# Six-axis robot arm on a floor track

## Who needs it
- Small metalworking shops with several machines in a row. They order from our catalogue and install with their own people.
- One arm should load parts or weld along both sides of its track.

## What it must do
- Carry 20 kg, with the load's centre up to 150 mm ahead of the flange and 100 mm off its axis.
- Reach 1.72 m to the wrist centre; travel 2 m along the track.
- Work with the flange pointing down from 300 to 2,000 mm above the floor, at points 1.2 m to either side of the track's centre line.
- Speeds: track 0.8 m/s, the three main arm axes 130°/s, the three wrist axes 180°/s.
- Repeat within ±0.1 mm with the track at rest.
- Run two shifts a day without daily lubrication by hand.
- Keep its axis zeros through 30 days switched off. Upkeep of that memory must not mean unplugging a lead.

## Where it stands
- Floor strip of 4.3 × 0.9 m, plugs included.
- At most 1,100 kg, for a 1.5 t forklift.
- Floors up to 10 mm out of level, either way.
- Dust, chips and splashes: IP54.

## What it fits
- Tools to ISO 9409-1-50-4-M6.
- Our seven-drive cabinet: 400 V three-phase, 7.5 kVA. It plugs in by one power and one signal connector of size 10B (four M4 on 32 × 83 mm) and one M23 power connector.
- ISO 10218-1. Nothing may sink when power fails.

## Money and making
- 150 a year.
- Works cost up to €25,000, without the cabinet.
- We have machining, fabrication and assembly halls, and regular suppliers for castings, forgings, mouldings, pressings, extrusions, gears, heat treatment, coatings and electronics.

---

## What 20 kg at full stretch asks

I estimate the moving masses, drives included, at 40 kg for the upper arm, 35 for the elbow, 16 for the forearm and 4 for the wrist. With the arm level and the load 150 mm ahead of the flange:

- Shoulder: 9.81 × (40×0.37 + 35×0.85 + 16×1.35 + 4×1.59 + 20×1.82) ≈ 1,070 N m.
- Elbow: 9.81 × (35×0.12 + 16×0.62 + 4×0.86 + 20×1.09) ≈ 390 N m.
- Pitch and roll: the load sits 0.29 m from the axis, about 59 N m with the wrist's own weight.
- Tilt on the waist: about 1,250 N m.

A kilogram in the forearm costs the shoulder 9.81 × 1.35 = 13 N m. The castings from the elbow outward are therefore aluminium. Base, turret and upper arm are ductile iron, which is more than twice as stiff.

## Layout

| Choice | Taken | Rejected, and why |
|---|---|---|
| Height | Four-post riser, 441 mm | Base on the carriage: the shoulder is 814 mm up, and the top of the work zone puts the wrist 1.67 m from it. The links span 1.55 m. |
| Track drive | Rack and pinion | A 40 mm ball screw of 20 mm lead needs 2,400 rpm for 0.8 m/s. Over 2.6 m it whirls at 1,600 rpm or less, even with both ends held stiff. |
| Upper arm | Carried from one side by the reducer's own bearings | A fork needs a second bored cheek and another bearing, against the cost aim. |
| Wrist motors | In the forearm, with short belts | Behind the elbow they would save about 17 N m at the shoulder, but need nested shafts where the cables must pass. |

The links are 730 mm and, with a 165 mm elbow offset, 822 mm. Adding the shoulder's 165 mm offset gives 1,717 mm of reach.

## Seven drives

| Axis | Needed | Motor gives | Reducer rated | Top speed |
|---|---|---|---|---|
| Track | 2,150 N (430 kg at 5 m/s²) | 3,170 N | 3,330 N | 0.9 m/s |
| Waist | 890 N m (178 kg m² at 5 rad/s²) | 950 | 980 | 148°/s |
| Shoulder | 1,070 N m | 1,380 | 1,225 | 148°/s |
| Elbow | 390 N m | 480 | 412 | 148°/s |
| Roll | 59 N m | 106 | 99 | 222°/s |
| Pitch | 59 N m | 71 | 64 | 222°/s |
| Tool | 20 N m | 71, less bevel loss | 64 | 222°/s |

What a motor gives is its torque × ratio × efficiency, on the track divided by the pinion's 0.03 m radius; the shoulder's is 14.3 × 121 × 0.8. Efficiencies are 95% for the planetary gearbox, 80% for cycloidal and 70% for strain-wave units. No motor passes 3,000 rpm.

The main axes use cycloidal reducers for their peak torque, and the wrist uses light strain-wave units. A 30:97 gear pair puts the waist motor beside the axis of its hollow reducer, which frees the middle for cables. A 30:48 pair does the same for the roll.

The waist's bearing allows 2,450 N m of tilt in service. On the track, that 1,250 N m of tilt puts about 1.9 kN on each of two blocks (1,250 / 0.33 / 2), plus 1.1 kN of weight.

## Stops and slipping joints

Switches cut the drive 5 mm past the stroke, and the buffers meet at 20 mm. At 0.9 m/s, 430 kg carries 174 J. If two buffers give 40 mm, the peak is about 8.7 kN. Waist, shoulder and elbow have polyurethane buffers too.

The elbow brake can load its joint with 10 × 121 = 1,210 N m. Sixteen M6 screws straight into cast aluminium, at 9 N m, would hold about 1,050 N m at a friction of 0.12. Steel threaded bushes allow 15.6 N m, and the joint holds 1,820 N m.

## Making 150 a year

Dies for castings or forgings would not pay at this volume. Patterns and cores do.

| Pieces | Material | Process | What it asks of the shape |
|---|---|---|---|
| Base, turret, upper arm | Ductile iron | Cored sand casting, machined | Draft, core openings, stock on seats |
| Elbow, forearm, wrist housing | A356, T6 | Cored sand casting, machined | As above |
| Forearm covers | A356 | Sand casting, faced | Flat gasket seat |
| Bed, riser | S235 tube and plate | Sawn or laser-cut, welded, stress-relieved, then milled | Stock on seats, vents in closed tubes |
| Junction box walls and lids, guards, tray | 2 and 3 mm steel sheet | Laser-cut, folded | Few bends |
| Rack | C45 | Teeth cut, induction-hardened, ground | Flat sides |
| Spur gears | 16MnCr5 | Hobbed, case-hardened, bore ground | Run-out for the hob |
| Drive tube, trunnion, cross shaft | C45 | Turned | Round steps |
| Tool flange, waist stop | 42CrMo4 | Turned; sawn and drilled | Simple sections |
| Gaskets | Nitrile rubber | Laser-cut | Flat |

Gear flanks stay as hobbed to save cost. Motors, reducers, rails, bearings, seals, belts, connectors, drag chain and pleated covers are bought.

Hollow 200 × 100 × 6 beams keep the bed liftable: each weighs about 100 kg, where a solid bar would weigh 600.

## Cables that turn with the arm

The drag chain bends at 150 mm radius beside the bed and ends in a box on the carriage. Two conduits lead from there to the base. The arm's harness rises through a 46 mm bore in the waist and runs up the arm in one 34.5 mm hose, with free loops at shoulder and elbow. The wrist has its own harness, through a 26 mm bore in the roll axis. Only slim connectors pass these bores, so both harnesses are tested on the bench.

## Assembly and upkeep

1. Weld and mill the bed, set it on its feet, then fit rails, rack and blocks.
2. Add carriage, track drive, riser, covers and chain.
3. Join base, waist reducer and turret on the bench, and bolt them to the riser.
4. Add the shoulder drive and upper arm, then the finished elbow, then the forearm.
5. Draw in the harnesses, close the covers, grease, and set the zeros with a gauge in reamed holes.

An electric lubricator oils the four blocks and, through a felt gear, the rack. Gear rooms have grease nipples and relief plugs. The backup cell sits behind its own small cover on the base.

## Check against the brief

| Target | Verdict |
|---|---|
| 20 kg, offset load | Not shown: on estimated masses the elbow needs 390 of 412 N m and pitch 59 of 64. The parts must be weighed before release; if they load either axis past its rating, it needs a larger reducer |
| Reach 1.72 m | Met to the rounding: 1.717 m |
| Travel 2 m | Met, plus 20 mm overrun each way |
| Work zone | Met; the highest point needs 1.35 m of the 1.55 m span |
| Speeds | Met: 0.9 m/s, 148°/s, 222°/s, where 0.8, 130 and 180 are asked |
| ±0.1 mm | To be tested |
| Two shifts | To be tested: oil use and rail life |
| Zeros for 30 days | To be tested; about 0.3 Ah at 0.4 mA. No lead is moved to change the cell |
| 4.3 × 0.9 m | Met: 3.85 × 0.76 m |
| 1,100 kg | To be weighed; estimate 860 kg |
| Floor ±10 mm | Met: ±12 mm |
| IP54 | To be tested |
| Tool flange, connectors | Met: four M6 on 50 mm, 63 mm rim; two 10B sockets on 32 × 83 mm, one M23 |
| 7.5 kVA | To be tested: the motors add up to 11.1 kW, so the controller must cap their joint draw to keep the cabinet within 7.5 kVA |
| Nothing sinks | To be tested: every motor has a brake, and the shoulder's holds 24 × 121 = 2,900 N m, but the sag before they close has yet to be worked out from their closing times |
| ISO 10218-1 | To be assessed |
| €25,000 | Not costed: the parts list must be priced first; sand castings, unground flanks and the one-sided arm serve it |

Weak spots, still open:

- The waist gears have 0.2 mm of play at the teeth, which is 0.2 / 97 / 36.75 × 1,837 = 0.10 mm at the stretched flange. No axis has an encoder on its output. If the arm then misses ±0.1 mm, the waist needs one, or ground gears with less play.
- The controller's ramps must keep a stretched arm within the waist bearing's tilt limit. In a full-speed run into the track's buffers with the arm upright, 25 mm of give would tilt it with about 5.2 kN m (161 kg m × 32 m/s²), over the 4.9 that it bears for a moment. The track's buffers are therefore 80 mm long and give 40 mm, on stops far enough apart to keep the 2 m of travel. That makes 161 × 0.9² / 0.04 = 3.3 kN m, plus at most 1.25 from the weight of a leaning arm: 4.5 of 4.9, on estimated masses and an even spring. Their force curve must confirm this before release, or they must be longer still.
- At the ends of the ranges the hose loops bend to an estimated 3.5 diameters, with nothing to spare. The hose maker's limit must be checked; if it is wider, the loops must grow.
- Roll, pitch and tool are limited by the controller alone, without hard stops. Unless the ISO 10218-1 assessment clears that, they need stops or safety-rated limits.

design.py (build123d, millimetres) builds the pieces and their assembly, and ends with product, the parts list, where each made piece names the folder of its shop programs. Its other words: bodies: what moves as one, the first standing still; joins: how the copies of a body hold; joints: a tree, each at 0 in the pose drawn; stops: copies that meet at the end of a range; couples: gears, screws, belts and cables; cables: drawn only; order: each copy with the way it comes from, and how far; show: about six seconds of the product at work; stands: false if it is held, hung or bolted down; mounted: what a wall, door or bench holds; slings: cloth or cord fast to two bodies; yearly: how many are made in a year; spec: the ratings, loads, sizes and flows of such a product; drives: what moves each axis; tools: tool points with their payload. Part 1 of 6:

FILE: design.py
"""Six-axis arm (20 kg, 1.72 m) on a 2 m floor track."""
import functools
import math
from bisect import bisect
from collections import namedtuple
from itertools import accumulate

from build123d import *


RISER_TOP = 780
SHOULDER_X, SHOULDER_Z = 165, 475
UPPER_ARM, ELBOW_OFFSET, FOREARM, WRIST = 730, 165, 805, 120
WAIST_TURN, UPPER_LEAN, FOREARM_DIP, ROLL_TURN, WRIST_BEND = 75, 4, 30, -9, 45
STROKE, SWITCH_TRIP, OVERRUN = (-350, 1650), 5, 20  # past the working stroke a switch trips, and then the buffers meet
TRAVEL = (STROKE[0] - OVERRUN, STROKE[1] + OVERRUN)
SHOULDER_RANGE, ELBOW_RANGE, STOP_MARGIN = (-60, 135), (-120, 78), 2  # their buffers meet so much further

# ---------------------------------------------------------------- kinds of feature
AXES = {"+X": Vector(1, 0, 0), "-X": Vector(-1, 0, 0), "+Y": Vector(0, 1, 0), "-Y": Vector(0, -1, 0), "+Z": Vector(0, 0, 1), "-Z": Vector(0, 0, -1)}
PITCH = {3: 0.5, 4: 0.7, 5: 0.8, 6: 1, 8: 1.25, 10: 1.5, 12: 1.75, 16: 2, 20: 2.5}
CLEAR = {3: 3.4, 4: 4.5, 5: 5.5, 6: 6.6, 8: 9, 10: 11, 12: 13.5, 16: 18}
HEAD = {3: 5.5, 4: 7, 5: 8.5, 6: 10, 8: 13, 10: 16, 12: 18, 16: 24}
BUTTON = {4: (7.6, 2.2), 5: (9.5, 2.75), 6: (10.5, 3.3)}
HEX_KEY = {3: 2.5, 4: 3, 5: 4, 6: 5, 8: 6, 10: 8, 12: 10, 16: 14}
KEYS = {10: (3, 1.4), 14: (5, 2.3), 19: (6, 2.8), 22: (6, 2.8), 28: (8, 3.3), 32: (10, 3.3)}  # DIN 6885: width, depth in the hub
CLINCH_HOLE, CLINCH_D, CLINCH_H, CLINCH_SHANK = 5.4, 7.9, 2, 0.9  # M4 self-clinching nut
RUN, SLIP, TIGHT, DRAFT, STOCK, LEAD = 0.05, 0.03, 0.02, 1.5, 3, 0.5
PILOT_PLAY, PILOT_DEPTH = 0.02, 5  # a drive's spigot in its H7 bore, and a reducer's output in its link; bores over 100 are ground instead of fine-bored
ZERO_D, ZERO_DEPTH = 6, 10  # each axis is mastered by a gauge whose pins enter a reamed hole on either side of the joint
PLATE_EDGE, SHEET_EDGE = 0.5, 0.25  # the break on cut edges of pieces too large to tumble; where a machined face runs out in a cast skin, the edge is broken by hand before painting
PORT_D, PORT_PITCH = 10, 1  # the gear rooms' drains

# Holes: the way they open, their mouths, size and depth; kind is drill, counterbore, ream or tap (both blind), ream through or tap through.
Holes = namedtuple("Holes", "axis points d depth kind pitch", defaults=("drill", None))
# A machined place: the way it opens, the middle of its floor, its outline and height, its lead-in, and the cored hole it starts from.
Seat = namedtuple("Seat", "axis floor w h r height lead cored kind")


def direction(axis):
    """An axis by its name, or any other way."""
    return AXES[axis] if isinstance(axis, str) else Vector(axis).normalized()


def facing(axis, at=(0, 0, 0)):
    """The plane through a point that looks along an axis."""
    return Plane(at, x_dir=(0, 1, 0) if axis in ("+X", "-X") else (1, 0, 0) if axis in AXES else None, z_dir=direction(axis))


def ring(axis, at, circle, count, start=None):
    """A bolt circle; unless told otherwise it straddles both centre lines."""
    first = 180 / count if start is None else start
    return [facing(axis, at).from_local_coords(Vector(circle / 2, 0).rotate(Axis.Z, first + k * 360 / count)) for k in range(count)]


def row(middle, pitch, count):
    return [middle + (k - (count - 1) / 2) * pitch for k in range(count)]


def both(size):
    return (-size, size)


def bore(axis, floor, d, height, cored=0, lead=LEAD):
    return Seat(axis, floor, d, d, d / 2, height, lead, cored, "fit")


def lead_in(axis, mouth, d):
    """The chamfer on a bore that is cut from its other end."""
    return Seat(axis, tuple(Vector(mouth) - AXES[axis] * 3), d, d, d / 2, 3, LEAD, d, "lead")


def recess(axis, floor, w, height, h=None, r=None, cored=0):
    return Seat(axis, floor, w, h or w, r or w / 2, height, 0, cored, "recess")


def faced(axis, floor, w, h=None, height=6):
    """An open face, round unless it has two sizes."""
    return Seat(axis, floor, w, h or w, 1 if h else w / 2, height, 0, 0, "face")


def zero_hole(axis, at):
    return Holes(axis, [at], ZERO_D, ZERO_DEPTH, "ream")


def drain(axis, at, depth):
    return Holes(axis, [at], PORT_D, depth, "tap through", PORT_PITCH)


def tap_drill(holes):
    return round(holes.d - (holes.pitch or PITCH[holes.d]) + 1e-6, 1)


def drilled_depth(holes):
    return holes.depth + (2 * (holes.pitch or PITCH[holes.d]) if holes.kind == "tap" else 0)


# ---------------------------------------------------------------- bought drives (catalogue sizes; their insides are not drawn)
Servo = namedtuple("Servo", "size length cap_d cap_l flange pilot_d pilot_l shaft_d shaft_l collar circle screw end_screw")
SERVO_150 = Servo(150, 220, 100, 45, 16, 130, 4, 28, 58, 6, 165, 10, 10)
SERVO_130 = Servo(130, 218, 92, 58, 14, 110, 5, 22, 57, 6, 145, 8, 8)
SERVO_110 = Servo(110, 190, 88, 55, 12, 95, 4, 19, 45, 6, 130, 8, 6)
SERVO_60_LONG = Servo(60, 150, 54, 24, 7, 50, 3, 14, 30, 4, 70, 5, 4)
SERVO_60 = Servo(60, 114, 54, 22, 7, 50, 3, 14, 22, 4, 70, 4, 4)
# Right-angle plugs: their thread, across the union nut, from the socket's mouth to the lead's axis, and along that to the gland's end.
Plug = namedtuple("Plug", "thread d rise reach")
POWER_PLUG, ENCODER_PLUG, SMALL_PLUG, PLUG_GRIP = Plug(23, 28, 26, 48), Plug(17, 22, 22, 40), Plug(12, 15, 13, 26), 7
# z = 0 is the back of the case's flange, +z the output side.
Reducer = namedtuple("Reducer", "flange_d flange_t circle count screw body_d spigot out out_d out_circle out_count out_screw bore cord pin")
WAIST_UNIT = Reducer(250, 18, 233, 16, 10, 200, 14, 58, 176, 140, 8, 12, 100, 3, (10, 24))
SHOULDER_UNIT = Reducer(221, 18, 203, 16, 10, 184, 22, 54, 160, 126, 12, 12, 42, 3, (8, 24))
ELBOW_UNIT = Reducer(159, 14, 146, 16, 6, 133, 22, 40, 116, 92, 12, 8, 32, 2, (6, 20))
ROLL_UNIT = Reducer(142, 12, 132, 12, 5, 120, 22, 33, 100, 78, 8, 8, 60, 2, (6, 16))
WRIST_UNIT = Reducer(93, 8, 82, 8, 5, 72, 3, 32, 62, 48, 8, 5, 17, 0, (4, 10))
GEARBOX_FLANGE_D, GEARBOX_FLANGE_T, GEARBOX_CIRCLE, GEARBOX_D, GEARBOX_H, GEARBOX_PILOT, GEARBOX_NOSE = 172, 12, 152, 126, 102, 90, 34
GEARBOX_SHAFT, GEARBOX_JOURNAL = 32, 40
BEARINGS = {"6813": (65, 85, 10), "6808": (40, 52, 7), "6908": (40, 62, 12), "6000": (10, 26, 8)}
WAIST_SEAL, ROLL_SEAL, CROSS_SEAL = (54, 72, 8), (30, 52, 7), (14, 22, 4)
WAIST_RATIO, ARM_RATIO, ROLL_RATIO, WRIST_RATIO, TRACK_RATIO = 36.75, 121, 50, 100, 10

Gear = namedtuple("Gear", "module teeth width")
PINION, CENTRE_GEAR, ROLL_PINION, ROLL_GEAR = Gear(2, 30, 22), Gear(2, 97, 18), Gear(1.5, 30, 14), Gear(1.5, 48, 12)
FELT_GEAR = Gear(2, 18, 20)
MITRE, MITRE_BACK, MITRE_FRONT, MITRE_HUB = Gear(1.5, 20, 6), 30, 10, 22
BACKLASH = 0.1
BELT_PITCH, BELT_W, BELT_T, MOTOR_TEETH, INPUT_TEETH, GROOVE_W, GROOVE_DEPTH = 5, 9, 1.7, 30, 24, 3.2, 2.1  # HTD 5M


def pitch_r(gear):
    return gear.module * gear.teeth / 2


def tip_r(gear):
    return pitch_r(gear) + gear.module


def pulley_r(teeth):
    return teeth * BELT_PITCH / math.tau - 0.57


def case_ring(unit, axis, at):
    return ring(axis, at, unit.circle, unit.count)


def output_ring(unit, axis, at):
    return ring(axis, at, unit.out_circle, unit.out_count)


def pin_hole(unit, axis, at, depth, kind="ream through"):
    """For the dowel that clocks a link on a reducer's output."""
    return Holes(axis, ring(axis, at, unit.out_circle, 1, 180), unit.pin[0], depth, kind)


def motor_taps(servo, axis, at, depth, kind="tap", start=45):
    return Holes(axis, ring(axis, at, servo.circle, 4, start), servo.screw, depth, kind)


# ---------------------------------------------------------------- bed
BED_L, BED_MID, BED_HALF, BED_TOP, END_T = 3840, 720, 232, 355, 10
BEAM_W, BEAM_H, BEAM_WALL, TUBE_R, BEAM_Z = 100, 200, 6, 12, 48
GUARD_T, GUARD_LOW, GUARD_LIP, GUARD_SCREW_Z = 3, 188, 25, 204
BEAM_L, BEAM_OUT, BEAM_TOP = BED_L - 2 * END_T, BED_HALF - GUARD_T, BEAM_Z + BEAM_H
BEAM_X = BEAM_OUT - BEAM_W / 2
STOP_X, STOP_W, STOP_H, BUFFER_D, BUFFER_L, BUFFER_Z, BUFFER_STUD, STRIKER_T = -60, 110, 60, 50, 80, 33, (10, 28), 40
STOP_L, STRIKER_Y, STOP_HALF = BEAM_W - 2 * TUBE_R, BED_MID - sum(TRAVEL) / 2, (TRAVEL[1] - TRAVEL[0] + STRIKER_T) / 2 + BUFFER_L
CROSS_Y = [BED_MID + y for y in (*both(1700), *both(STOP_HALF + STOP_L / 2), 0)]
FOOT_X, FOOT_Y, LUG_L, LUG_W, LUG_T, LUG_Z, FOOT_STUD = 295, row(840, 745, 5), 100, 90, 20, 70, 20
END_FOOT_H, MID_FOOT_H, FOOT_NUT_H = 125, 103, 10  # a middle foot is locked from under its lug, and sets the bed 12 higher or lower; an end foot stays under the drag chain's bend
ANCHOR_REACH, ANCHOR_TAB = 90, (40, 8)
RIB_T, RIB_H, RIB_REACH = 20, 30, 44
RAIL_X, RAIL_W, RAIL_H, RAIL_L, RAIL_MID, RAIL_PITCH, RAIL_SINK = 165, 28, 26, 3040, 600, 80, 12  # size 30 profile rail
BLOCK_W, BLOCK_L, BLOCK_TOP, BLOCK_LOW, BLOCK_HOLES, BLOCK_Y = 60, 97, 45, 6, 40, (-440, 330)
SEAT_L, SEAT_T, SEAT_STEP, RAIL_SEAT_W, RACK_SEAT_X = RAIL_L / 2, 22, 3, 60, (60, 200)
SEAT_Y, RAIL_Z = row(RAIL_MID, SEAT_L, 2), BEAM_TOP + SEAT_T
DRIVE_X, DRIVE_Y = 35, -345
RACK_SIZE, RACK_TEETH, RACK_PITCH = 24, 368, 152
RACK_MID = DRIVE_Y + 117 * math.pi * PINION.module
RACK_L, RACK_X = RACK_TEETH * math.pi * PINION.module, DRIVE_X + pitch_r(PINION)
RACK_BACK = RACK_X - PINION.module + RACK_SIZE
RACK_SCREW_X = RACK_BACK - 9
SWITCH_X, SWITCH_Y, DOG_W, DOG_L, DOG_H, DOG_HOLES = 112, row(-490, 35, 3), 20, 60, 20, 36
DOG_Y = (SWITCH_Y[1] + STROKE[0] - SWITCH_TRIP - DOG_L / 2, SWITCH_Y[2] + STROKE[1] + SWITCH_TRIP + DOG_L / 2)
PLEATS, PLEAT_TOP, PLEAT_LEG, PLEAT_T, BELLOWS_HALF, BELLOWS_END = 44, 349, 36, 1.2, 226, 4

# ---------------------------------------------------------------- drag chain and its boxes
CHAIN_X, CHAIN_W, CHAIN_H, CHAIN_PITCH, CHAIN_WALL, CHAIN_LINKS, CHAIN_BEND_Y = -293, 104, 56, 78, 1.6, (20, 6, 8), 1380
CHAIN_R = CHAIN_PITCH / (2 * math.sin(math.pi / 2 / CHAIN_LINKS[1]))
SHEET_T, TRAY_Z, TRAY_OUT, TRAY_LIP, TRAY_BACK, TRAY_Y = 2, 120, -366, 16, 32, (590, 2230)
CHAIN_LOW = TRAY_Z + CHAIN_H / 2
CHAIN_HIGH = CHAIN_LOW + 2 * CHAIN_R
JunctionBox = namedtuple("JunctionBox", "x y z w l h")  # middle, underside, sizes
CARRIAGE_BOX, FIXED_BOX, FLOOR_T = JunctionBox(-275, -298, 379, 150, 120, 129), JunctionBox(-298, 660, TRAY_Z, 124, 110, 120), 6
CHAIN_EARS, CHAIN_WINDOW, ENTRY_LIP = (84, 68), (70, 34), 3
CHAIN_CABLES = [(19, -21), (14, 22), (9, -3), (5, 8)]  # power, signals, the track motor's power and its encoder: thickness, and place across the chain
HAND_HOLE, HAND_COVER, HAND_COVER_T, HAND_SCREWS, HAND_HOLE_X = (72, 76), (94, 98), 3, (82, 86), -25  # under each box
# The carriage box's grommet has a hole for each lead: the track motor's power in the middle, and round it the lubricator, that motor's encoder, three switches and the backup pair.
GROMMET_LEADS = [(9, 0, 0), *[(d, *tuple(Vector(8.6, 0).rotate(Axis.Z, 60 * k))[:2]) for k, d in enumerate((5, 5, 4, 4, 4, 3))]]
GLAND_X, GLAND_Z, GLAND_THREAD, GLAND_L, CONDUIT_D = (-34, 23), 102, 32, 36, 30
TIE_AT, TIE_HEADING, TIE_W, TIE_T, TIE_GRIP = (-207, -550, 450), (-0.64, 0.76, 0.14), 4.8, 1.3, CONDUIT_D - 1  # the tie round the two conduits
SPACER_X, SPACER_Y, SPACER_W, SPACER_L, SPACER_HOLES = -168, -310, 50, 90, 56
PLUG_W, PLUG_H, PLUG_SCREWS, PLUG_WINDOW, SOCKET_L, HOOD_L, HOOD_H = 43, 93, (32, 83), (35, 65), 29, 92, 73  # size 10B industrial connector
MODULE, MODULE_Y = (34.2, 14.6, 35), row(0, 15, 3)  # three clip into each socket's frame from behind; on its leads, one passes the waist's tube
PLUG_PITCH, TRACK_SOCKET_AT, TRACK_SOCKET_D, TRACK_SOCKET_L = 62, (-10, 62), 20, 16

# ---------------------------------------------------------------- carriage and riser
CARRIAGE_W, CARRIAGE_Y, CARRIAGE_T, CARRIAGE_SINK = 400, (-560, 400), 24, 9  # faced from 30 plate
CARRIAGE_Z = RAIL_Z + BLOCK_TOP + CARRIAGE_T
DRIVE_PLATE, DRIVE_PLATE_T, DRIVE_SLOTS = (214, 176), 10, (176, 140)
RISER_W, RISER_L, RISER_FOOT_T, RISER_TOP_T, POST, POST_AT = 400, 510, 17, 22, 100, 145  # foot and top are faced from 20 and 25 plate, once the riser is welded and stress-relieved
RISER_OPENING = 240  # for the screws in the base
POST_L = RISER_TOP - RISER_TOP_T - CARRIAGE_Z - RISER_FOOT_T
BASE_BOLTS, DOWEL_D, DOWEL_L, DOWEL_AT = 330, 12, 24, (135, 185)
OILER_X, OILER_Y, OILER_Z = -172, 268, 420
DIVIDER_Y, DIVIDER, DIVIDER_SCREWS, OUTLET_PITCH, OUTLET_L = 300, (92, 20, 25), 78, 12, 12  # the oil distributor
OIL_D, OIL_FITTING_H, BLOCK_PORT = 4, 17, 42

# ---------------------------------------------------------------- base (z = 0 on the riser)
BASE_R, BASE_WALL, RIM_R, RIM_Z, FOOT_R, PAD, PAD_H = 150, 13, 195, (146, 171), 186, 80, 28
TURRET_Z = 176
DECK_Z, DECK_T = TURRET_Z - WAIST_UNIT.out, 20
BOX_HALF, BOX_Y, BOX_Z, BOX_WALL, NECK_TOP, TRAY_TOP, TRAY_FRONT = 120, -320, (10, 150), 14, 128, 188, -228
PLATE_T, PLUG_X, PLUG_Z, AIR_AT = 5, row(51, PLUG_PITCH, 2), 80, (-70, 119)
GASKET_T, GASKET_SQUEEZED = 1, 0.8
BOARD_AT, BOARD, BOARD_HOLES, BOARD_T, STANDOFF_L = (-64, 64), 74, 64, 1.6, 35
STANDOFF_D, BATTERY_WINDOW, BATTERY_COVER = 7.1, (62, 52), 78  # the cell is changed through this window
BOARD_PLUG, CELL_Y = (0, -24), 15
TUBE_D, TUBE_BORE, TUBE_FLANGE_D, TUBE_FLANGE_T, TUBE_CIRCLE, TUBE_TOP = WAIST_SEAL[0], 46, 92, 6, 76, 262
TUBE_CORD = 2  # the O-ring on top of its flange
AXIS_BUFFER_D, AXIS_BUFFER_L, AXIS_BUFFER_STUD = 40, 25, (8, 10)  # on the stops of waist, shoulder and elbow
WAIST_LUG_T, WAIST_BUFFER_AT = 24, (216, 151)
WAIST_STOP_W, WAIST_STOP_R, WAIST_STOP_Z, WAIST_STOP_SCREWS = 25, 199, (132, 246), (204, 232)
WAIST_DRAIN_R = 58
SLEEVE_D, CLIP_D, CLIP_REACH, CLIP_PAD, BASE_CLIP = 34.5, 34, 33, 24, (-96, 62)  # the harness's hose (corrugated conduit NW 29), and the clips that squeeze it

# ---------------------------------------------------------------- turret (x forward, y to its left)
TURRET_TOP, TURRET_PARTING, WAIST_MOTOR_Z, CHEEK_R = 256, -48, 261, 120
WAIST_MOTOR_X = -pitch_r(PINION) - pitch_r(CENTRE_GEAR)
DRUM_FLOOR_T = 30  # it keeps the waist reducer's tapped holes blind
MOTOR_BOSS_D, MOTOR_BOSS_H = 14, 4  # under the gear room's roof; they keep the waist motor's tapped holes blind
SHOULDER_MOTOR_Y, SHOULDER_UNIT_Y = -25, -80
STOPS_END, TURRET_CLIP = -176, (-22, -168, 217)  # the end of the stops' boss, and that of the boss under the clip's post
CLIP_POST_D, CLIP_POST_BORE, CLIP_POST_L = 25, 8, 85  # it holds the shoulder's loop clear of the upper arm
LEAD_CLIP_AT, LEAD_CLIP_D, LEAD_CLIP_REACH, BRANCH_D = (26, 6, 335), 21, 24, 22  # for the branch of the hose that leads to the turret's two motors
ZERO_TAB, ZERO_TAB_Y = (28, 126), (-70, -35)  # its hole, from the shoulder axis
PINION_L, PINION_HUB, PINION_WASHER = 52, 40, (34, 4)
TRACK_PINION_L, TRACK_PINION_HUB, TRACK_WASHER = 42, 50, (44, 4)
DRAW_SEAT = {SHOULDER_UNIT: 30, ELBOW_UNIT: -4}  # where each input gear ends under its draw bolt
GEAR_Z, GEAR_BORE, GEAR_CIRCLE, GEAR_SINK, WAIST_BEARING_Z = 204, 57, 84, 7, 227
BEARING_FLOAT = 1  # the 6813's outer ring slides in the turret, and the 6908's inner ring on the trunnion; each has this room before its shoulder
DRUM_PLAN = [(153, TURRET_PARTING), (148, 151, 140), (-75, 151, 150), (-207, 92, 45), (-212, TURRET_PARTING), (-210, -98, 35), (-70, -151, 150), (150, -151, 95)]
CHEEK = [(182, 48, 140, -88, 52, 4), (255, 42, 184, -94, 66, 5), (330, 42, 219, -88, 26, 6), (400, 48, 251, -79, -27, 6), (455, 60, 270, -75, -34, 6)]

# ---------------------------------------------------------------- upper arm (z along it, from the shoulder)
ELBOW_UNIT_Y, ELBOW_PLATE_Y, ELBOW_PLATE_T, ELBOW_PILOT = -70, 2, 12, 110
SHOULDER_OUT_Y, ELBOW_OUT_Y = SHOULDER_UNIT_Y - SHOULDER_UNIT.out, ELBOW_UNIT_Y - ELBOW_UNIT.out
HUB_R, HUB_T, ARM_WALL = (90, 72), (22, 18), 9
HUB_CUP = (30, 28)  # each hub is a cup, which carries the arm's depth round the screws
# Along the arm, far and near side, front and rear edge, fullness.
ARM = [(20, -182, -134, -76, 80, 4), (75, -184, -133, -74, 92, 4), (118, -180, -108, -68, 102, 4.5), (175, -152, -46, -68, 103, 5), (235, -112, -10, -70, 95, 5), (375, -94, -6, -67, 85, 5),
       (515, -100, -9, -63, 82, 5), (557, -124, -42, -62, 86, 5), (601, -149, -90, -62, 92, 4.5), (660, -154, -109, -60, 82, 4), (715, -152, -110, -58, 62, 4)]
ARM_HOLDS, ARM_HOLD_X, ARM_HOLD_POST = [(98, -184), (652, -155)], (-35, 45), 16  # holes that hold it on the machine, each through solid metal; the lower two have a cast post inside
ARM_CLIPS = [((18, -119, 306), 25, 166), ((-21, -99, 435), 0, 0)]  # the harness's clips: screw, the slope of its pad
ARM_LUG = (80, -112, 135)  # the face that meets the shoulder's front buffer
# The dogs for the shoulder's rear buffer and the elbow's upper one: y, then x and the two ends in z at parting, root and tip.
ARM_DOGS = [(-152, (0, -4, 102), (-70, -2, 100), (-172, 0, 26)), (-124, (0, 633, 694), (-60, 635, 692), (-114, 640, 659))]
SHOULDER_DOG_R, ELBOW_DOG_R = 150, 112
ARM_TIE_HOLES, ARM_TIE_SLOPE = [(-23, -94, 610), (-23, -101, 628)], 23  # drilled square to the skin
ARM_HOLES, ARM_WINDOWS, ARM_WINDOW = [(272, 25), (374, 32), (475, 25)], (215, 520), (110, 46)
ARM_PADS, ARM_PAD, ARM_BUFFER_Z, ARM_BUFFER, ARM_BUFFER_X = [(200, -13), (530, -4)], 60, 527, (44, 42, 40), 68

# ---------------------------------------------------------------- elbow (from the elbow axis, x along the forearm)
BARREL_R, BARREL_WALL, BARREL_X, REAR_WALL = 96, 9, (88, 320), 18
ELBOW_BOX, ELBOW_PLATE, ELBOW_PLATE_SCREWS, ELBOW_RING, TROUGH_Z, TROUGH_TAIL = 92, 164, 130, 146, 92, -98
ROLL_UNIT_X, ROLL_MOTOR_TILT, ROLL_BEARING_X, ROLL_GEAR_X = 292, 25, 96, 113
ROLL_MOTOR_AT = Vector(BARREL_X[0], 0, ELBOW_OFFSET) + Vector(0, pitch_r(ROLL_PINION) + pitch_r(ROLL_GEAR), 0).rotate(Axis.X, ROLL_MOTOR_TILT)
ROLL_HUB_X, ROLL_HUB_CIRCLE, ROLL_BORE, ROLL_SEAT_D, ROLL_TUBE_X, ROLL_TUBE_WALL = 266, 52, 32, 42, 78, 2
ROLL_TUBE_SEAT, ROLL_TUBE_HEAD = 32, (35, 2)
ROLL_ZERO_X, ROLL_ZERO_Y = 308, 101
ELBOW_PADS = [(48, 152, 110), (240, 314, 116)]  # from, to, height over the roll axis
INSERT_D, INSERT_L = 8, 15  # steel threaded bushes for the reducer's case
GEAR_CASE_R, GEAR_CASE_END, TUNNEL_R, TUNNEL_END, GEAR_CASE_WALL = (50, 28), 136, 41, 250, 7  # the roll's grease room: round gear and pinion, then round the drive tube
ROLL_PORT_X, ROLL_PORT_PITCH, BARREL_PRINTS, BARREL_PRINT_D = 253, 36, (150, 210), 36
ELBOW_CLIP, TROUGH_LUG, TROUGH_FLOOR = (89, -116, 178), (-7, 92, 116), TROUGH_Z + 10
BRACKET_Y, BRACKET_T, BRACKET_ROOT_Z, BRACKET_LEG_X = -36, 3, (160, 222), (-58, -18)

# ---------------------------------------------------------------- forearm and wrist
ROLL_FLANGE_X, FORE_FLANGE_X, FORE_FLANGE_R, FORE_CIRCLE, FORE_BOLTS = 321, (336, 349), 94, 170, 16
NECK_R, NECK_END, FORE_HALF_H, FORE_TAPER_X, FORE_NOSE_R, FORE_SIDE, FORE_WALL, FORE_EDGE = 61, 415, 65, 620, 62, 66, 7, 11
FORK_GAP, FORK_BOSS, FORK_BOSS_R, FORK_ROOT = 54, 40, 50, 712
BELT_FLOOR, MOTOR_BAY, UNIT_FLOOR, WRIST_MOTOR_X, MOTOR_WINDOW = 56, 72, 52, (505, 640), (80, 64)
PLUG_ROOM = 75  # from a wrist motor's axis to the end of the window over its plugs
MOTOR_PLATE, MOTOR_PLATE_T, MOTOR_PLATE_SLOTS, TEETH_Y, PULLEY_END = (110, 66), 4, (94, 28), 67.5, 78.5
COVER_X, COVER_HALF, COVER_T, CROWN_HALF, CROWN_H, CROWN_WALL, CROWN_LEAN = 414, 57, 5, 43, 23, 4, 33
COVER_SCREWS = [(x, z) for x, half in ((426, 48), (558, 49), (736, 49), (853, 21)) for z in both(half)]
WRIST_R, WRIST_HALF, COLLAR_R, COLLAR_X, WRIST_ROOM, WRIST_WALL_Y = 44, 38, 51, 76, 58, -22
TRUNNION_NOSE, CROSS_BEARING_Y, END_WASHER, SMALL_SHAFT = 26, (31, 55), (18, 2), 10
TOOL_RIM, TOOL_RECESS, TOOL_CIRCLE, TOOL_D, TOOL_BORE = 63, 31.5, 50, 70, 16  # ISO 9409-1-50-4-M6
WEIGHT_D, WEIGHT_NECK, WEIGHT_Z, WEIGHT_SEAM, WEIGHT_GRIP = 160, 84, (-16, 10, 114), 86, 50

# ---------------------------------------------------------------- frames of the links
BASE = Pos(0, 0, RISER_TOP)
TURRET = BASE * Rot(0, 0, 90 + WAIST_TURN)
UPPER = TURRET * Pos(SHOULDER_X, 0, SHOULDER_Z) * Rot(0, UPPER_LEAN, 0)
ELBOW = UPPER * Pos(0, 0, UPPER_ARM) * Rot(0, FOREARM_DIP - UPPER_LEAN, 0)
BARREL = ELBOW * Pos(0, 0, ELBOW_OFFSET)
FORE = BARREL * Rot(ROLL_TURN, 0, 0)
HAND = FORE * Pos(FOREARM, 0, 0) * Rot(0, WRIST_BEND, 0)
CARRIAGE = Pos(0, 0, CARRIAGE_Z)


def on(frame, axis, at=(0, 0, 0), turn=0):
    """The place of a piece whose own z points along an axis of that frame."""
    return frame * facing(axis, at).location * Rot(0, 0, turn)


# ================================================================ features
def rod(axis, at, d, length, mode=Mode.ADD):
    """A cylinder that starts at a point."""
    add(Solid.make_cylinder(d / 2, length, facing(axis, at)), mode=mode)


def block(x, y, z, mode=Mode.ADD):
    """A block between two sizes on each axis."""
    add(Solid.make_box(*(max(s) - min(s) for s in (x, y, z)), Plane((min(x), min(y), min(z)))), mode=mode)


def outline(corners, plane=Plane.XY):
    """A face through (u, v) or (u, v, corner radius)."""
    face = Face(Wire.make_polygon([c[:2] for c in corners]))
    for c in corners:
        if len(c) > 2:
            face = face.fillet_2d(c[2], [face.vertices().sort_by_distance((*c[:2], 0))[0]])
    return plane * (face if face.normal_at().Z > 0 else -face)


def oblong(u, v, r=0, plane=Plane.XY):
    """A rectangle between two sizes each way, with round corners."""
    return outline(corners_of(u, v, r), plane)


def stadium(u, r, plane=Plane.XY, v=0):
    """A slot whose round ends are centred on two sizes."""
    a, b = u
    return plane * Face(Wire([Edge.make_line((a, v - r), (b, v - r)), Edge.make_three_point_arc((b, v - r), (b + r, v), (b, v + r)),
                              Edge.make_line((b, v + r), (a, v + r)), Edge.make_three_point_arc((a, v + r), (a - r, v), (a, v - r))]))


def round_two(a, b, centres):
    """The line round two circles of these radii; the first is at the origin, the second on +x."""
    u = Vector((a - b) / centres, math.sqrt(1 - ((a - b) / centres) ** 2))
    v, far = Vector(u.X, -u.Y), Vector(centres, 0)
    return Wire([Edge.make_line(u * a, far + u * b), Edge.make_three_point_arc(far + u * b, (centres + b, 0), far + v * b), Edge.make_line(far + v * b, v * a), Edge.make_three_point_arc(v * a, (-a, 0), u * a)])


def disc(d, plane=Plane.XY):
    return Face(Wire.make_circle(d / 2, plane))


def chamfered(corners):
    """The points of a turned half section, from (radius, z) or (radius, z, chamfer)."""
    points = []
    for k, c in enumerate(corners):
        ends = (corners[k - 1], corners[(k + 1) % len(corners)])
        points += [tuple(p + (q - p) * c[2] / math.dist(c[:2], e[:2]) for p, q in zip(c[:2], e)) for e in ends] if len(c) > 2 else [c]
    return points


def spun(corners):
    return Solid.revolve(outline(corners, Plane.XZ), 360, Axis.Z)


def turn(corners, axis="+Z", at=(0, 0, 0), mode=Mode.ADD):
    """Revolves a half section with chamfers."""
    sweep_round(chamfered(corners), axis, at, mode)


def sweep_round(corners, axis="+Z", at=(0, 0, 0), mode=Mode.ADD):
    """Revolves a half section with corner radii."""
    revolve(facing(axis, at) * outline(corners, Plane.XZ), Axis(at, AXES[axis]), mode=mode)


def corners_of(u, v, r=0):
    return [(a, b, r)[:3 if r else 2] for a, b in ((u[0], v[0]), (u[1], v[0]), (u[1], v[1]), (u[0], v[1]))]


def tapered(corners, plane, reach, edge=0, draft=DRAFT):
    """A boss that narrows away from a plane, with round corners and, if given, a round edge."""
    face = outline([c[:2] for c in corners])
    solid = Solid.extrude_taper(face if reach > 0 else -face, (0, 0, reach), draft)
    for u, v, r in (c for c in corners if len(c) > 2):
        uprights = [e for e in solid.edges() if abs(e.center().Z - reach / 2) < 1e-3]
        solid = solid.fillet(r, [min(uprights, key=lambda e: e.distance_to((u, v, 0)))])
    if edge:
        solid = solid.fillet(edge, [e for e in solid.edges() if abs(e.center().Z - reach) < 1e-3])
    return plane.location * solid


def drafted(corners, parting, back, front, edge=0, draft=DRAFT):
    """A body that narrows both ways from the parting."""
    add([tapered(corners, parting, -back, edge, draft), tapered(corners, parting, front, edge, draft)])


def buffer_seat(tip, out, parting):
    """A buffer on the side of a boss that is drawn along -y: its tapped hole, and the ends of that side on the parting."""
    at, lean = tip - out * AXIS_BUFFER_L, Vector(0, -math.tan(math.radians(DRAFT)), 0)
    root, side = at + out * (at.Y - parting) * lean.Y, out.cross(Vector(0, 1, 0)) * (AXIS_BUFFER_D / 2 + 6)
    return Holes(tuple(out + lean), [at], AXIS_BUFFER_STUD[0], AXIS_BUFFER_STUD[1] + 2, "tap"), [root - side, root + side]


def clip_pad(at, slope):
    """A clip's place on a pad that looks along -y and is drawn along x; the pad's x runs up its slope."""
    up = AXES["+Z"].rotate(Axis.X, -slope)
    return Plane(at, x_dir=up, z_dir=up.cross(AXES["-X"]) + Vector(math.copysign(math.tan(math.radians(DRAFT)), at[0]), 0, 0))


def drafted_drum(corners, axis, at, pull):
    """A revolved body whose axis lies in the parting; its ends lean away from there."""
    (low, high), r = (f(c[1] for c in corners) for f in (min, max)), max(c[0] for c in corners) + 1
    lean, side = r * math.tan(math.radians(DRAFT)), Plane(at, x_dir=AXES[axis], z_dir=AXES[axis].cross(AXES[pull]))
    ends = outline([(low + 0.2, 0), (low + 0.2 + lean, -r), (high - 0.2 - lean, -r), (high - 0.2, 0), (high - 0.2 - lean, r), (low + 0.2 + lean, r)], side.offset(-r))
    add(facing(axis, at).location * spun(corners) & Solid.extrude(ends, side.z_dir * 2 * r))


def drill(*groups):
    """Threads are plain, at their major diameter; a blind one is drilled two pitches deeper. A blind reamed hole ends in the drill's point."""
    tools = []
    for g in groups:
        steps = [(g.d / 2, -g.depth), (tap_drill(g) / 2, -g.depth), (tap_drill(g) / 2, -drilled_depth(g))] if g.kind == "tap" else [(g.d / 2, -g.depth)]
        tool = spun([(0, 0), (g.d / 2, 0), *steps, (0, steps[-1][1] - 0.3 * g.d * (g.kind == "ream"))])
        tools += [facing(g.axis, p).location * tool for p in g.points]
    add(tools, mode=Mode.SUBTRACT)


def machine(*seats):
    tools = []
    for s in seats:
        if s.r == s.w / 2 == s.h / 2:
            mouth = [(s.r, s.height - s.lead), (s.r + s.lead, s.height)] if s.lead else [(s.r, s.height)]
            tool = spun([(0, 0), (s.r, 0), *mouth, (0, s.height)])
        else:
            tool = Solid.extrude(oblong(both(s.w / 2), both(s.h / 2), s.r), (0, 0, s.height))
        tools.append(facing(s.axis, s.floor).location * tool)
    add(tools, mode=Mode.SUBTRACT)


def keyway(shaft, z):
    width, depth = KEYS[shaft]
    block((0, shaft / 2 + depth), both(width / 2), z, Mode.SUBTRACT)


def feather(shaft, z):
    """The key that stands in a bought shaft."""
    width, depth = KEYS[shaft]
    block((0, shaft / 2 + depth - 0.2), both(width / 2 - 0.01), z)


def flank(gear, teeth=None):
    """Radius and half angle of a 20 degree involute tooth, from root to tip."""
    r = gear.module * (teeth or gear.teeth) / 2
    base, root, tip = r * math.cos(math.radians(20)), r - 1.25 * gear.module, r + gear.module
    involute = lambda radius: math.tan(a := math.acos(min(base / radius, 1))) - a
    half = lambda radius: (math.pi * gear.module / 2 - BACKLASH) / (2 * r) + involute(r) - involute(radius)
    start = max(base, root)
    return [(q, half(q)) for q in (root, (start + tip) / 2 - 0.1 * gear.module, tip)]


def gear_face(gear, z):
    """A spur gear's outline, with a tooth on +x."""
    polar = lambda r, a: Vector(r * math.cos(a), r * math.sin(a), z)
    step, curve, edges = math.tau / gear.teeth, flank(gear), []
    for k in range(gear.teeth):
        up, down = [polar(r, k * step - a) for r, a in curve], [polar(r, k * step + a) for r, a in curve[::-1]]
        edges += [Edge.make_three_point_arc(*up), Edge.make_line(up[-1], down[0]), Edge.make_three_point_arc(*down),
                  Edge.make_line(down[-1], polar(curve[0][0], (k + 1) * step - curve[0][1]))]
    return Face(Wire(edges))


def cut_teeth(gear, z):
    blank = disc(2 * tip_r(gear) + 2, Plane.XY.offset(z))
    extrude(Face(blank.outer_wire(), [gear_face(gear, z).outer_wire()]), gear.width, dir=(0, 0, 1), mode=Mode.SUBTRACT)


def bent_section(line, t, plane):
    """Sheet along a middle line with square bends; the inside radius is one thickness."""
    ways = [(Vector(b) - Vector(a)).normalized() for a, b in zip(line, line[1:])]
    left = [Vector(-w.Y, w.X) * (t / 2) for w in ways]
    sides = []
    for s in (1, -1):
        bends = [(*tuple(Vector(p) + (m + n) * s)[:2], t if a.cross(b).Z * s > 0 else 2 * t) for p, m, n, a, b in zip(line[1:], left, left[1:], ways, ways[1:])]
        sides += [tuple(Vector(line[0]) + left[0] * s)[:2], *bends, tuple(Vector(line[-1]) + left[-1] * s)[:2]][::s]
    return outline(sides, plane)


def break_plate(p):
    """Chamfers both faces of a flat blank."""
    chamfer(p.faces().filter_by(Plane.XY).edges(), PLATE_EDGE)


def break_sheet(p):
    """Chamfers a folded length round its four cut faces."""
    chamfer(p.faces().sort_by(SortBy.AREA)[:4].edges(), SHEET_EDGE)


def section(x, y0, y1, z0, z1, n, mid, slope):
    """A link's outline across x: y0 to y1 wide on the parting mid, z0 to z1 high; n is its fullness, slope its draft."""
    y, half, edges = (y0 + y1) / 2, (y1 - y0) / 2, []
    for high in (z1 - mid, z0 - mid):
        lean = min(slope * abs(high), 0.6 * half)
        turns = [k * math.pi / 400 for k in range(401)]
        rise = [abs(math.sin(t)) ** (2 / n) if 0 < k < 400 else 0 for k, t in enumerate(turns)]
        fine = [Vector(x, y + (half - lean * r) * math.copysign(abs(math.cos(t)) ** (2 / n), math.cos(t)), mid + high * r) for t, r in zip(turns, rise)]
        run = [0, *accumulate((b - a).length for a, b in zip(fine, fine[1:]))]
        spots = [(bisect(run, s := run[-1] * k / 12) - 1, s) for k in range(1, 12)]
        points = [fine[0], *(fine[i] + (fine[i + 1] - fine[i]) * ((s - run[i]) / (run[i + 1] - run[i])) for i, s in spots), fine[-1]]
        ways = [Vector(0, -lean, way * high).normalized() * (run[-1] / 12) for way in (1, -1)]
        edges.append(Edge.make_spline(points, ways, parameters=list(range(13)), scale=False))
    return Wire(edges)


def even(rows, count):
    """Rows at even steps, on curves that pass through the given ones without overshoot."""
    steps = [math.hypot(b[0] - a[0], max(abs(v - u) for u, v in zip(a[1:5], b[1:5]))) for a, b in zip(rows, rows[1:])]
    rates = [[(v - u) / h for u, v in zip(a, b)] for a, b, h in zip(rows, rows[1:], steps)]
    slopes = [rates[0], *([2 * p * q / (p + q) if p * q > 0 else 0 for p, q in zip(a, b)] for a, b in zip(rates, rates[1:])), rates[-1]]
    out = []
    for i in range(count):
        s, k = i * sum(steps) / (count - 1), 0
        while k < len(steps) - 1 and s > steps[k]:
            s, k = s - steps[k], k + 1
        t, h = s / steps[k], steps[k]
        out.append([(1 + 2 * t) * (1 - t) ** 2 * a + t * (1 - t) ** 2 * h * p + t * t * (3 - 2 * t) * b + t * t * (t - 1) * h * q
                    for a, b, p, q in zip(rows[k], rows[k + 1], slopes[k], slopes[k + 1])])
    return out


def sculpted(rows, plane, mid=0, wall=0, span=None):
    """A smooth body through rows (x, y0, y1, z0, z1, fullness); with a wall, the room inside it over a span of x."""
    rows = even(rows, 3 * len(rows))
    near = [(rows[max(k - 1, 0)], rows[min(k + 1, len(rows) - 1)]) for k in range(len(rows))]
    steep = [[math.hypot(1, (b[i] - a[i]) / (b[0] - a[0])) for i in range(5)] for a, b in near]
    rows = [(r[0], *(r[i] + wall * s[i] * (1 if i % 2 else -1) for i in range(1, 5)), r[5], mid, math.tan(math.radians(DRAFT)) * max(s[1:3]))
            for r, s in zip(rows, steep) if not span or span[0] <= r[0] <= span[1]]
    return Solid.make_loft([plane * section(*r) for r in rows])


# ================================================================ base: ductile iron, parted on x = 0
BOX_FACE = faced("-Y", (0, BOX_Y, sum(BOX_Z) / 2), 2 * BOX_HALF + 10, BOX_Z[1] - BOX_Z[0] + 10)
BASE_SEATS = [faced("-Z", (0, 0, 0), RISER_W + 10, RISER_W + 10, 6),
              faced("-Z", (0, 0, DECK_Z - DECK_T), 2 * 82, height=5)._replace(kind="recess", cored=TUBE_D - 6),
              recess("-Z", (0, 0, DECK_Z - DECK_T + 0.8 * TUBE_CORD), TUBE_D + 2.8 * TUBE_CORD, 0.8 * TUBE_CORD, cored=TUBE_D - 6),
              bore("-Z", (0, 0, DECK_Z + 1), TUBE_D, DECK_T + 1 - 0.8 * TUBE_CORD, TUBE_D - 6),
              recess("+Z", (0, 0, DECK_Z + PILOT_DEPTH), WAIST_UNIT.body_d, STOCK + 1, cored=WAIST_UNIT.out_d - 10),
              bore("+Z", (0, 0, DECK_Z), WAIST_UNIT.out_d, PILOT_DEPTH, TUBE_D),
              *[recess("+Z", (x, y, PAD_H), 36, 7) for x in both(BASE_BOLTS / 2) for y in both(BASE_BOLTS / 2)],
              BOX_FACE]
BASE_BOLT_AT = [(x, y) for x in both(BASE_BOLTS / 2) for y in both(BASE_BOLTS / 2)]
DOWELS_AT = [DOWEL_AT, tuple(-v for v in DOWEL_AT)]
PLATE_SCREWS_AT = [(x, z) for x in (*both(BOX_HALF - 9), 0) for z in (BOX_Z[0] + 8, BOX_Z[1] - 8)]
TUBE_TAPS = Holes("-Z", ring("-Z", (0, 0, DECK_Z - DECK_T), TUBE_CIRCLE, 4), 5, 12, "tap")
PLATE_TAPS = Holes("-Y", [(x, BOX_Y, z) for x, z in PLATE_SCREWS_AT], 5, 12, "tap")
BASE_BOSS_TAPS = Holes("-Z", [(x, *BASE_CLIP) for x in both(CLIP_REACH)], 6, 12, "tap")  # for the harness's clip and the earth lead
BASE_SEATS += [recess("-Z", q, CLIP_PAD + 6, STOCK + 1) for q in BASE_BOSS_TAPS.points]
BASE_DRAINS = Holes("+Z", ring("+Z", (0, 0, DECK_Z), 234, 6, 0), 8, DECK_T)  # they also hold it on the machine
BASE_HOLES = [Holes("-Z", [(*p, 0) for p in BASE_BOLT_AT], CLEAR[16], PAD_H),
              Holes("-Z", [(*p, 0) for p in DOWELS_AT], DOWEL_D, DOWEL_L / 2 + 0.5, "ream"),
              Holes("-Z", output_ring(WAIST_UNIT, "-Z", (0, 0, DECK_Z - DECK_T)), CLEAR[WAIST_UNIT.out_screw], DECK_T),
              pin_hole(WAIST_UNIT, "-Z", (0, 0, DECK_Z - DECK_T), DECK_T), TUBE_TAPS, PLATE_TAPS]
WAIST_DRAIN = drain("-Z", (0, WAIST_DRAIN_R, DECK_Z - DECK_T), DECK_T)
WAIST_BUFFER_TAP = Holes("+X", [(WAIST_LUG_T / 2, *WAIST_BUFFER_AT)], AXIS_BUFFER_STUD[0], WAIST_LUG_T, "tap through")
BASE_JIGGED = [BASE_BOSS_TAPS, WAIST_DRAIN, WAIST_BUFFER_TAP, zero_hole("+X", (RIM_R + 1, 0, sum(RIM_Z) / 2 - 2))]
BASE_BLEND = [(0, 116, 176, 126, 24, 78), (92, 119, 172, 123, 26, 74), (148, 121, 160, 156, 28, 31)]  # from drum to pads: x; inner side, foot and crest in y; foot and crest in z


@functools.cache
def base_outside():
    """As moulded, with its machining stock."""
    with BuildPart() as p:
        sweep_round([(0, -8), (FOOT_R, -8), (FOOT_R, 11, 5), (BASE_R, 22, 14), (BASE_R, RIM_Z[0] - 10, 10), (RIM_R, RIM_Z[0], 6), (RIM_R, RIM_Z[1] - 4, 6), (0, RIM_Z[1] + 13)])
        extrude(outline([(-RIM_R, -1.5), (0, -5.5), (RIM_R, -1.5), (RIM_R, -10), (-RIM_R, -10)], Plane.XZ), RIM_R, both=True, mode=Mode.SUBTRACT)  # draft under the foot
        for side in (-1, 1):  # bolting pads
            drafted(corners_of(sorted((side * (RISER_W / 2 - PAD - 3), side * (RISER_W / 2 + 3))), (-STOCK - 2.8, PAD_H + 6), 5), Plane.YZ, RISER_W / 2, RISER_W / 2, 4, 1.1)
            loft([outline([(side * y0, z0), (side * y1, z0), (side * y2, z1), (side * y0, z1)], Plane.YZ.offset(way * x))
                  for way, rows in ((-1, BASE_BLEND[:0:-1]), (1, BASE_BLEND)) for x, y0, y1, y2, z0, z1 in rows], ruled=True)
        y, z = WAIST_BUFFER_AT  # the lug that carries the waist's two buffers
        drafted(corners_of((BASE_R - 10, y + AXIS_BUFFER_D / 2 + 2), row(z - 0.5, AXIS_BUFFER_D + 3, 2), 4), Plane.YZ, WAIST_LUG_T / 2, WAIST_LUG_T / 2)
        add(tapered(corners_of((-124, -86), (RIM_Z[0] - 14, RIM_Z[0] + 14), 5), Plane.YZ.offset(-80), -70, 4))  # pad under the rim
        drafted(corners_of((BOX_Y + 40, -90), (BOX_Z[0] + 2, NECK_TOP), 8), Plane.YZ, BOX_HALF - 6, BOX_HALF - 6, 8)
        drafted(corners_of((BOX_Y - STOCK - 2, TRAY_FRONT), (BOX_Z[0] - 2, BOX_Z[1] + 2), 3), Plane.YZ, BOX_HALF, BOX_HALF, 3)
        drafted(corners_of((BOX_Y + 1, TRAY_FRONT - 1), (BOX_Z[1] - 22, TRAY_TOP + 18)), Plane.YZ, BOX_HALF - 3, BOX_HALF - 3, 12)
    return p.part

@functools.cache
def base_cores():
    """The reducer's well with the cable room under it, and the tray on the connector box."""
    inner, low, pilot, rim = BASE_R - BASE_WALL, DECK_Z - DECK_T, WAIST_UNIT.out_d / 2 - STOCK, DECK_Z + PILOT_DEPTH + STOCK
    with BuildPart() as room:
        sweep_round([(0, -40), (inner - 2, -40), (inner - 2, 0), (inner, low + 4, 8), (88, low + 4, 3), (80, low - 2), (TUBE_D / 2 - 3, low - 2), (TUBE_D / 2 - 3, DECK_Z + STOCK),
                     (pilot - 2, DECK_Z + STOCK), (pilot, rim), (95, rim), (101, DECK_Z - 2, 3), (inner - 3, DECK_Z - 2, 8), (inner - 6, RIM_Z[1] + 35), (0, RIM_Z[1] + 35)])
        extrude(oblong(both(BOX_HALF - BOX_WALL - 4), (BOX_Z[0] + BOX_WALL, low - 4), 12, Plane.XZ.offset(60)), 150)
        extrude(oblong(both(BOX_HALF - BOX_WALL - 4), (BOX_Z[0] + BOX_WALL, NECK_TOP - 12), 12, Plane.XZ.offset(165)), 90)
        extrude(oblong(both(BOX_HALF - BOX_WALL), (BOX_Z[0] + BOX_WALL + 1, BOX_Z[1] - BOX_WALL - 1), 8, Plane.XZ.offset(-TRAY_FRONT + 12)), TRAY_FRONT - BOX_Y + 26)
        for x, y, z in BASE_BOSS_TAPS.points:
            sweep_round([(0, z - STOCK), (CLIP_PAD / 2, z - STOCK, 2), (CLIP_PAD / 2 + 2, low + 8), (0, low + 8)], at=(x, y, 0), mode=Mode.SUBTRACT)
    with BuildPart() as tray:
        extrude(oblong(both(BOX_HALF - 11), (BOX_Y + 11, TRAY_FRONT - 10), 10, Plane.XY.offset(BOX_Z[1] + 2)), TRAY_TOP - BOX_Z[1])
        fillet(tray.edges().group_by(Axis.Z)[0], 5)
        block(both(BOX_HALF + 4), (BOX_Y - 4, TRAY_FRONT + 6), (TRAY_TOP, TRAY_TOP + 30))  # its print leaves the rim flat
    return room.part, tray.part


def make_base():
    with BuildPart() as p:
        add(base_outside())
        add(list(base_cores()), mode=Mode.SUBTRACT)
        machine(*BASE_SEATS)
        drill(*BASE_HOLES, BASE_DRAINS, *BASE_JIGGED)
    return p.part


# ================================================================ turret: ductile iron, parted along the cheek
SHOULDER_AT = lambda y: (SHOULDER_X, y, SHOULDER_Z)
CHEEK_PLANE = Plane((0, 0, 0), x_dir=(0, 0, 1), z_dir=(0, 1, 0))
PARTING = facing("+Y", (0, TURRET_PARTING, 0))  # its v runs down
GEAR_ROOM, PINION_ROOM = 2 * tip_r(CENTRE_GEAR) + 8, 2 * tip_r(PINION) + 10
WAIST_BEARING_FLOOR = WAIST_BEARING_Z + BEARINGS["6813"][2] + BEARING_FLOAT
WAIST_SEAL_SEAT = bore("-Z", (0, 0, WAIST_BEARING_FLOOR + WAIST_SEAL[2] + 1), WAIST_SEAL[1], WAIST_SEAL[2] + 1, TUBE_D + 4)
SHOULDER_STEP_Y = SHOULDER_UNIT_Y + SHOULDER_UNIT.spigot + 6
TURRET_SEATS = [faced("-Z", (-30, 0, TURRET_Z), 380, 310, 8),
                bore("-Z", (0, 0, TURRET_Z + WAIST_UNIT.spigot + 10), WAIST_UNIT.body_d, WAIST_UNIT.spigot + 10, WAIST_UNIT.body_d - 6, 1),
                recess("-Z", (0, 0, WAIST_BEARING_Z - 1), 110, 4, cored=TUBE_D + 4),
                bore("-Z", (0, 0, WAIST_BEARING_FLOOR), BEARINGS["6813"][1], WAIST_BEARING_FLOOR - WAIST_BEARING_Z + 1, TUBE_D + 4),
                WAIST_SEAL_SEAT,
                faced("+Z", (WAIST_MOTOR_X, 0, WAIST_MOTOR_Z), 150, 150),
                bore("+Z", (WAIST_MOTOR_X, 0, WAIST_MOTOR_Z - 8), SERVO_130.pilot_d, 8, PINION_ROOM),
                faced("+Y", SHOULDER_AT(SHOULDER_MOTOR_Y), 160, 160, 4)._replace(kind="recess", r=12, cored=SERVO_150.pilot_d - 24),
                lead_in("+Y", SHOULDER_AT(SHOULDER_MOTOR_Y), SERVO_150.pilot_d),
                recess("-Y", SHOULDER_AT(SHOULDER_UNIT_Y), 2 * CHEEK_R + 4, 10, cored=SHOULDER_UNIT.body_d - 6),
                bore("-Y", SHOULDER_AT(SHOULDER_UNIT_Y + SHOULDER_UNIT.spigot + 2), SHOULDER_UNIT.body_d, SHOULDER_UNIT.spigot + 2, SHOULDER_UNIT.body_d - 6, 1),
                # the motor's pilot is cut through the reducer's, in the same clamping
                bore("-Y", SHOULDER_AT(SHOULDER_MOTOR_Y + 1), SERVO_150.pilot_d, SHOULDER_MOTOR_Y + 2 - SHOULDER_STEP_Y, SERVO_150.pilot_d - 8, 0)]
WAIST_STOP_SLOT = faced("-X", (-WAIST_STOP_R, 0, (TURRET_Z + TURRET_TOP) / 2), WAIST_STOP_W + RUN, TURRET_TOP - TURRET_Z + 20, 13)
WAIST_CASE_TAPS = Holes("-Z", [p for p in case_ring(WAIST_UNIT, "-Z", (0, 0, TURRET_Z)) if p.X > WAIST_MOTOR_X + 25], WAIST_UNIT.screw, 20, "tap")
WAIST_MOTOR_TAPS = motor_taps(SERVO_130, "+Z", (WAIST_MOTOR_X, 0, WAIST_MOTOR_Z), 14)
SHOULDER_MOTOR_TAPS = motor_taps(SERVO_150, "+Y", SHOULDER_AT(SHOULDER_MOTOR_Y), 17)
SHOULDER_CASE_TAPS = Holes("-Y", case_ring(SHOULDER_UNIT, "-Y", SHOULDER_AT(SHOULDER_UNIT_Y)), SHOULDER_UNIT.screw, 20, "tap")
TURRET_LEAN = math.tan(math.radians(DRAFT - 0.3))
# Each gear room has a grease nipple and a vent
WAIST_GREASE = Holes("+Z", [(-35, y, TURRET_TOP + 1.2 - TURRET_LEAN * abs(y - TURRET_PARTING)) for y in both(80)], 6, 16, "tap through")
SHOULDER_GREASE = Holes("+Y", ring("+Y", SHOULDER_AT(SHOULDER_MOTOR_Y - 7), 176, 4, 0)[::3], 6, 24, "tap through")
TURRET_CLIP_TAP = Holes("-Y", [TURRET_CLIP], 6, 15, "tap")
TURRET_HOLES = [WAIST_CASE_TAPS, WAIST_MOTOR_TAPS, SHOULDER_MOTOR_TAPS, SHOULDER_CASE_TAPS]
# The shoulder's two buffers stand on one boss, where the arm's dog and its front lug come at the ends of the range.
SHOULDER_STOPS = [buffer_seat(Vector(SHOULDER_AT(0)) + Vector(tip).rotate(Axis.Y, angle), AXES[out].rotate(Axis.Y, angle), TURRET_PARTING) for tip, out, angle in (
    ((-SHOULDER_DOG_R, ARM_DOGS[0][0], 0), "+Z", SHOULDER_RANGE[0] - STOP_MARGIN), (ARM_LUG, "-X", SHOULDER_RANGE[1] + STOP_MARGIN))]
WAIST_STOP_TAPS = Holes("-X", [(-WAIST_STOP_R, 0, z) for z in WAIST_STOP_SCREWS], 10, 22, "tap")
LEAD_CLIP_TAP = Holes("+Y", [LEAD_CLIP_AT], 5, 12, "tap")
ZERO_TAB_AT = (SHOULDER_X + ZERO_TAB[0], ZERO_TAB_Y[1], SHOULDER_Z + ZERO_TAB[1])
TURRET_JIGGED = [*[tap for tap, ends in SHOULDER_STOPS], WAIST_STOP_TAPS, TURRET_CLIP_TAP, LEAD_CLIP_TAP, zero_hole("-Y", (0, DRUM_PLAN[-1][1] - 1, TURRET_Z + 12))]
TURRET_ZERO = Holes("+Y", [ZERO_TAB_AT], ZERO_D, ZERO_TAB_Y[1] - ZERO_TAB_Y[0], "ream through")


@functools.cache
def turret_outside():
    with BuildPart() as p:
        extrude(outline(DRUM_PLAN, Plane.XY.offset(TURRET_Z - 10)), TURRET_TOP - TURRET_Z + 13)
        fillet(p.edges().group_by(Axis.Z)[-1], 12)
        roof = [(y, z + way * TURRET_LEAN * abs(y - TURRET_PARTING)) for z, way, ys in ((TURRET_Z - 6, 1, (-160, TURRET_PARTING, 160)), (TURRET_TOP + 1, -1, (160, TURRET_PARTING, -160))) for y in ys]
        extrude(outline(roof, Plane.YZ), 230, both=True, mode=Mode.INTERSECT)
        add(sculpted(CHEEK, CHEEK_PLANE, TURRET_PARTING))
        far, near = SHOULDER_UNIT_Y - STOCK, SHOULDER_MOTOR_Y - 7
        sweep_round([(0, far), (CHEEK_R - 1, far, 5), (CHEEK_R, TURRET_PARTING), (CHEEK_R - 0.5, near, 6), (0, near)], "+Y", SHOULDER_AT(0))
        drafted(corners_of(row(SHOULDER_X, 156, 2), row(-SHOULDER_Z, 156, 2), 12), PARTING, 5, SHOULDER_MOTOR_Y + STOCK - TURRET_PARTING)
        drafted(corners_of(row(WAIST_MOTOR_X, 140, 2), (-WAIST_MOTOR_Z - 5, -TURRET_Z - 30), 4), PARTING, 70 + TURRET_PARTING, 70 - TURRET_PARTING, 3)
        ends = [q for tap, side in SHOULDER_STOPS for q in side[::-1]]
        add(tapered([(q.X, -q.Z, 4) for q in ends] + [(176, -268, 8)], PARTING, STOPS_END - TURRET_PARTING))
        x, y, z = TURRET_CLIP
        add(tapered(corners_of(row(x, CLIP_POST_D + 10, 2), row(-z, CLIP_POST_D + 10, 2), 8), PARTING, y - TURRET_PARTING, 2))
        x, y, z = LEAD_CLIP_AT
        drafted(corners_of((x - 12, x + 26), row(-z, CLIP_PAD, 2), 4), PARTING, 4, y - TURRET_PARTING)
        x, y, z = ZERO_TAB_AT
        drafted(corners_of(row(x, 36, 2), (-z - 8, -z + 24), 3), PARTING, TURRET_PARTING - ZERO_TAB_Y[0], y - TURRET_PARTING)
    return p.part


@functools.cache
def turret_cores():
    """The gear room, the shoulder's bore and the hollow of the cheek."""
    spigot, gear, top = WAIST_UNIT.body_d / 2 - STOCK, GEAR_ROOM / 2, TURRET_TOP - 14
    with BuildPart() as gears:
        sweep_round([(0, TURRET_Z - 40), (spigot, TURRET_Z - 40), (spigot, TURRET_Z + 15), (gear, TURRET_Z + 21), (gear, top, 8), (54, top, 5), (52, WAIST_BEARING_Z - 3),
                     (TUBE_D / 2 + 2, WAIST_BEARING_Z - 3), (TUBE_D / 2 + 2, TURRET_TOP + 20), (0, TURRET_TOP + 20)])
        sweep_round([(0, TURRET_Z + 10), (PINION_ROOM / 2, TURRET_Z + 10, 6), (PINION_ROOM / 2, WAIST_MOTOR_Z + 30), (0, WAIST_MOTOR_Z + 30)], at=(WAIST_MOTOR_X, 0, 0))
        extrude(outline([(-112, -112, 8), (-112, 104, 8), (-193, 68, 20), (-196, -88, 16)], Plane.XY.offset(TURRET_Z + 12)), top - TURRET_Z - 14)
        floor = Plane.XY.offset(TURRET_Z + DRUM_FLOOR_T)
        extrude(Face(outline(DRUM_PLAN, floor).outer_wire().offset_2d(-14)) - disc(GEAR_ROOM - 10, floor), top - TURRET_Z - DRUM_FLOOR_T - 1, dir=(0, 0, 1))
        extrude(oblong((-WAIST_STOP_R - 20, -WAIST_STOP_R + 31), both(WAIST_STOP_W - 5), 6, Plane.XY.offset(TURRET_Z)), TURRET_TOP - TURRET_Z, mode=Mode.SUBTRACT)  # metal behind the waist stop
        for x, y, z in WAIST_MOTOR_TAPS.points:
            sweep_round([(0, -MOTOR_BOSS_H), (MOTOR_BOSS_D / 2, -MOTOR_BOSS_H, 3), (MOTOR_BOSS_D / 2 + MOTOR_BOSS_H + 1, 1), (0, 1)], at=(x, y, top), mode=Mode.SUBTRACT)
    with BuildPart() as shoulder:
        wide, narrow, step = SHOULDER_UNIT.body_d / 2 - STOCK, SERVO_150.pilot_d / 2 - STOCK, SHOULDER_STEP_Y
        sweep_round([(0, SHOULDER_UNIT_Y - 30), (wide - 0.8, SHOULDER_UNIT_Y - 30), (wide, step, 3), (narrow, step), (narrow - 0.8, SHOULDER_MOTOR_Y + 30), (0, SHOULDER_MOTOR_Y + 30)], "+Y", SHOULDER_AT(0))
    with BuildPart() as cheek:
        add(sculpted(CHEEK, CHEEK_PLANE, TURRET_PARTING, 13, (TURRET_TOP, 352)))
        rod("-Y", (80, TURRET_PARTING, 290), 42, 80)
    return gears.part, shoulder.part, cheek.part
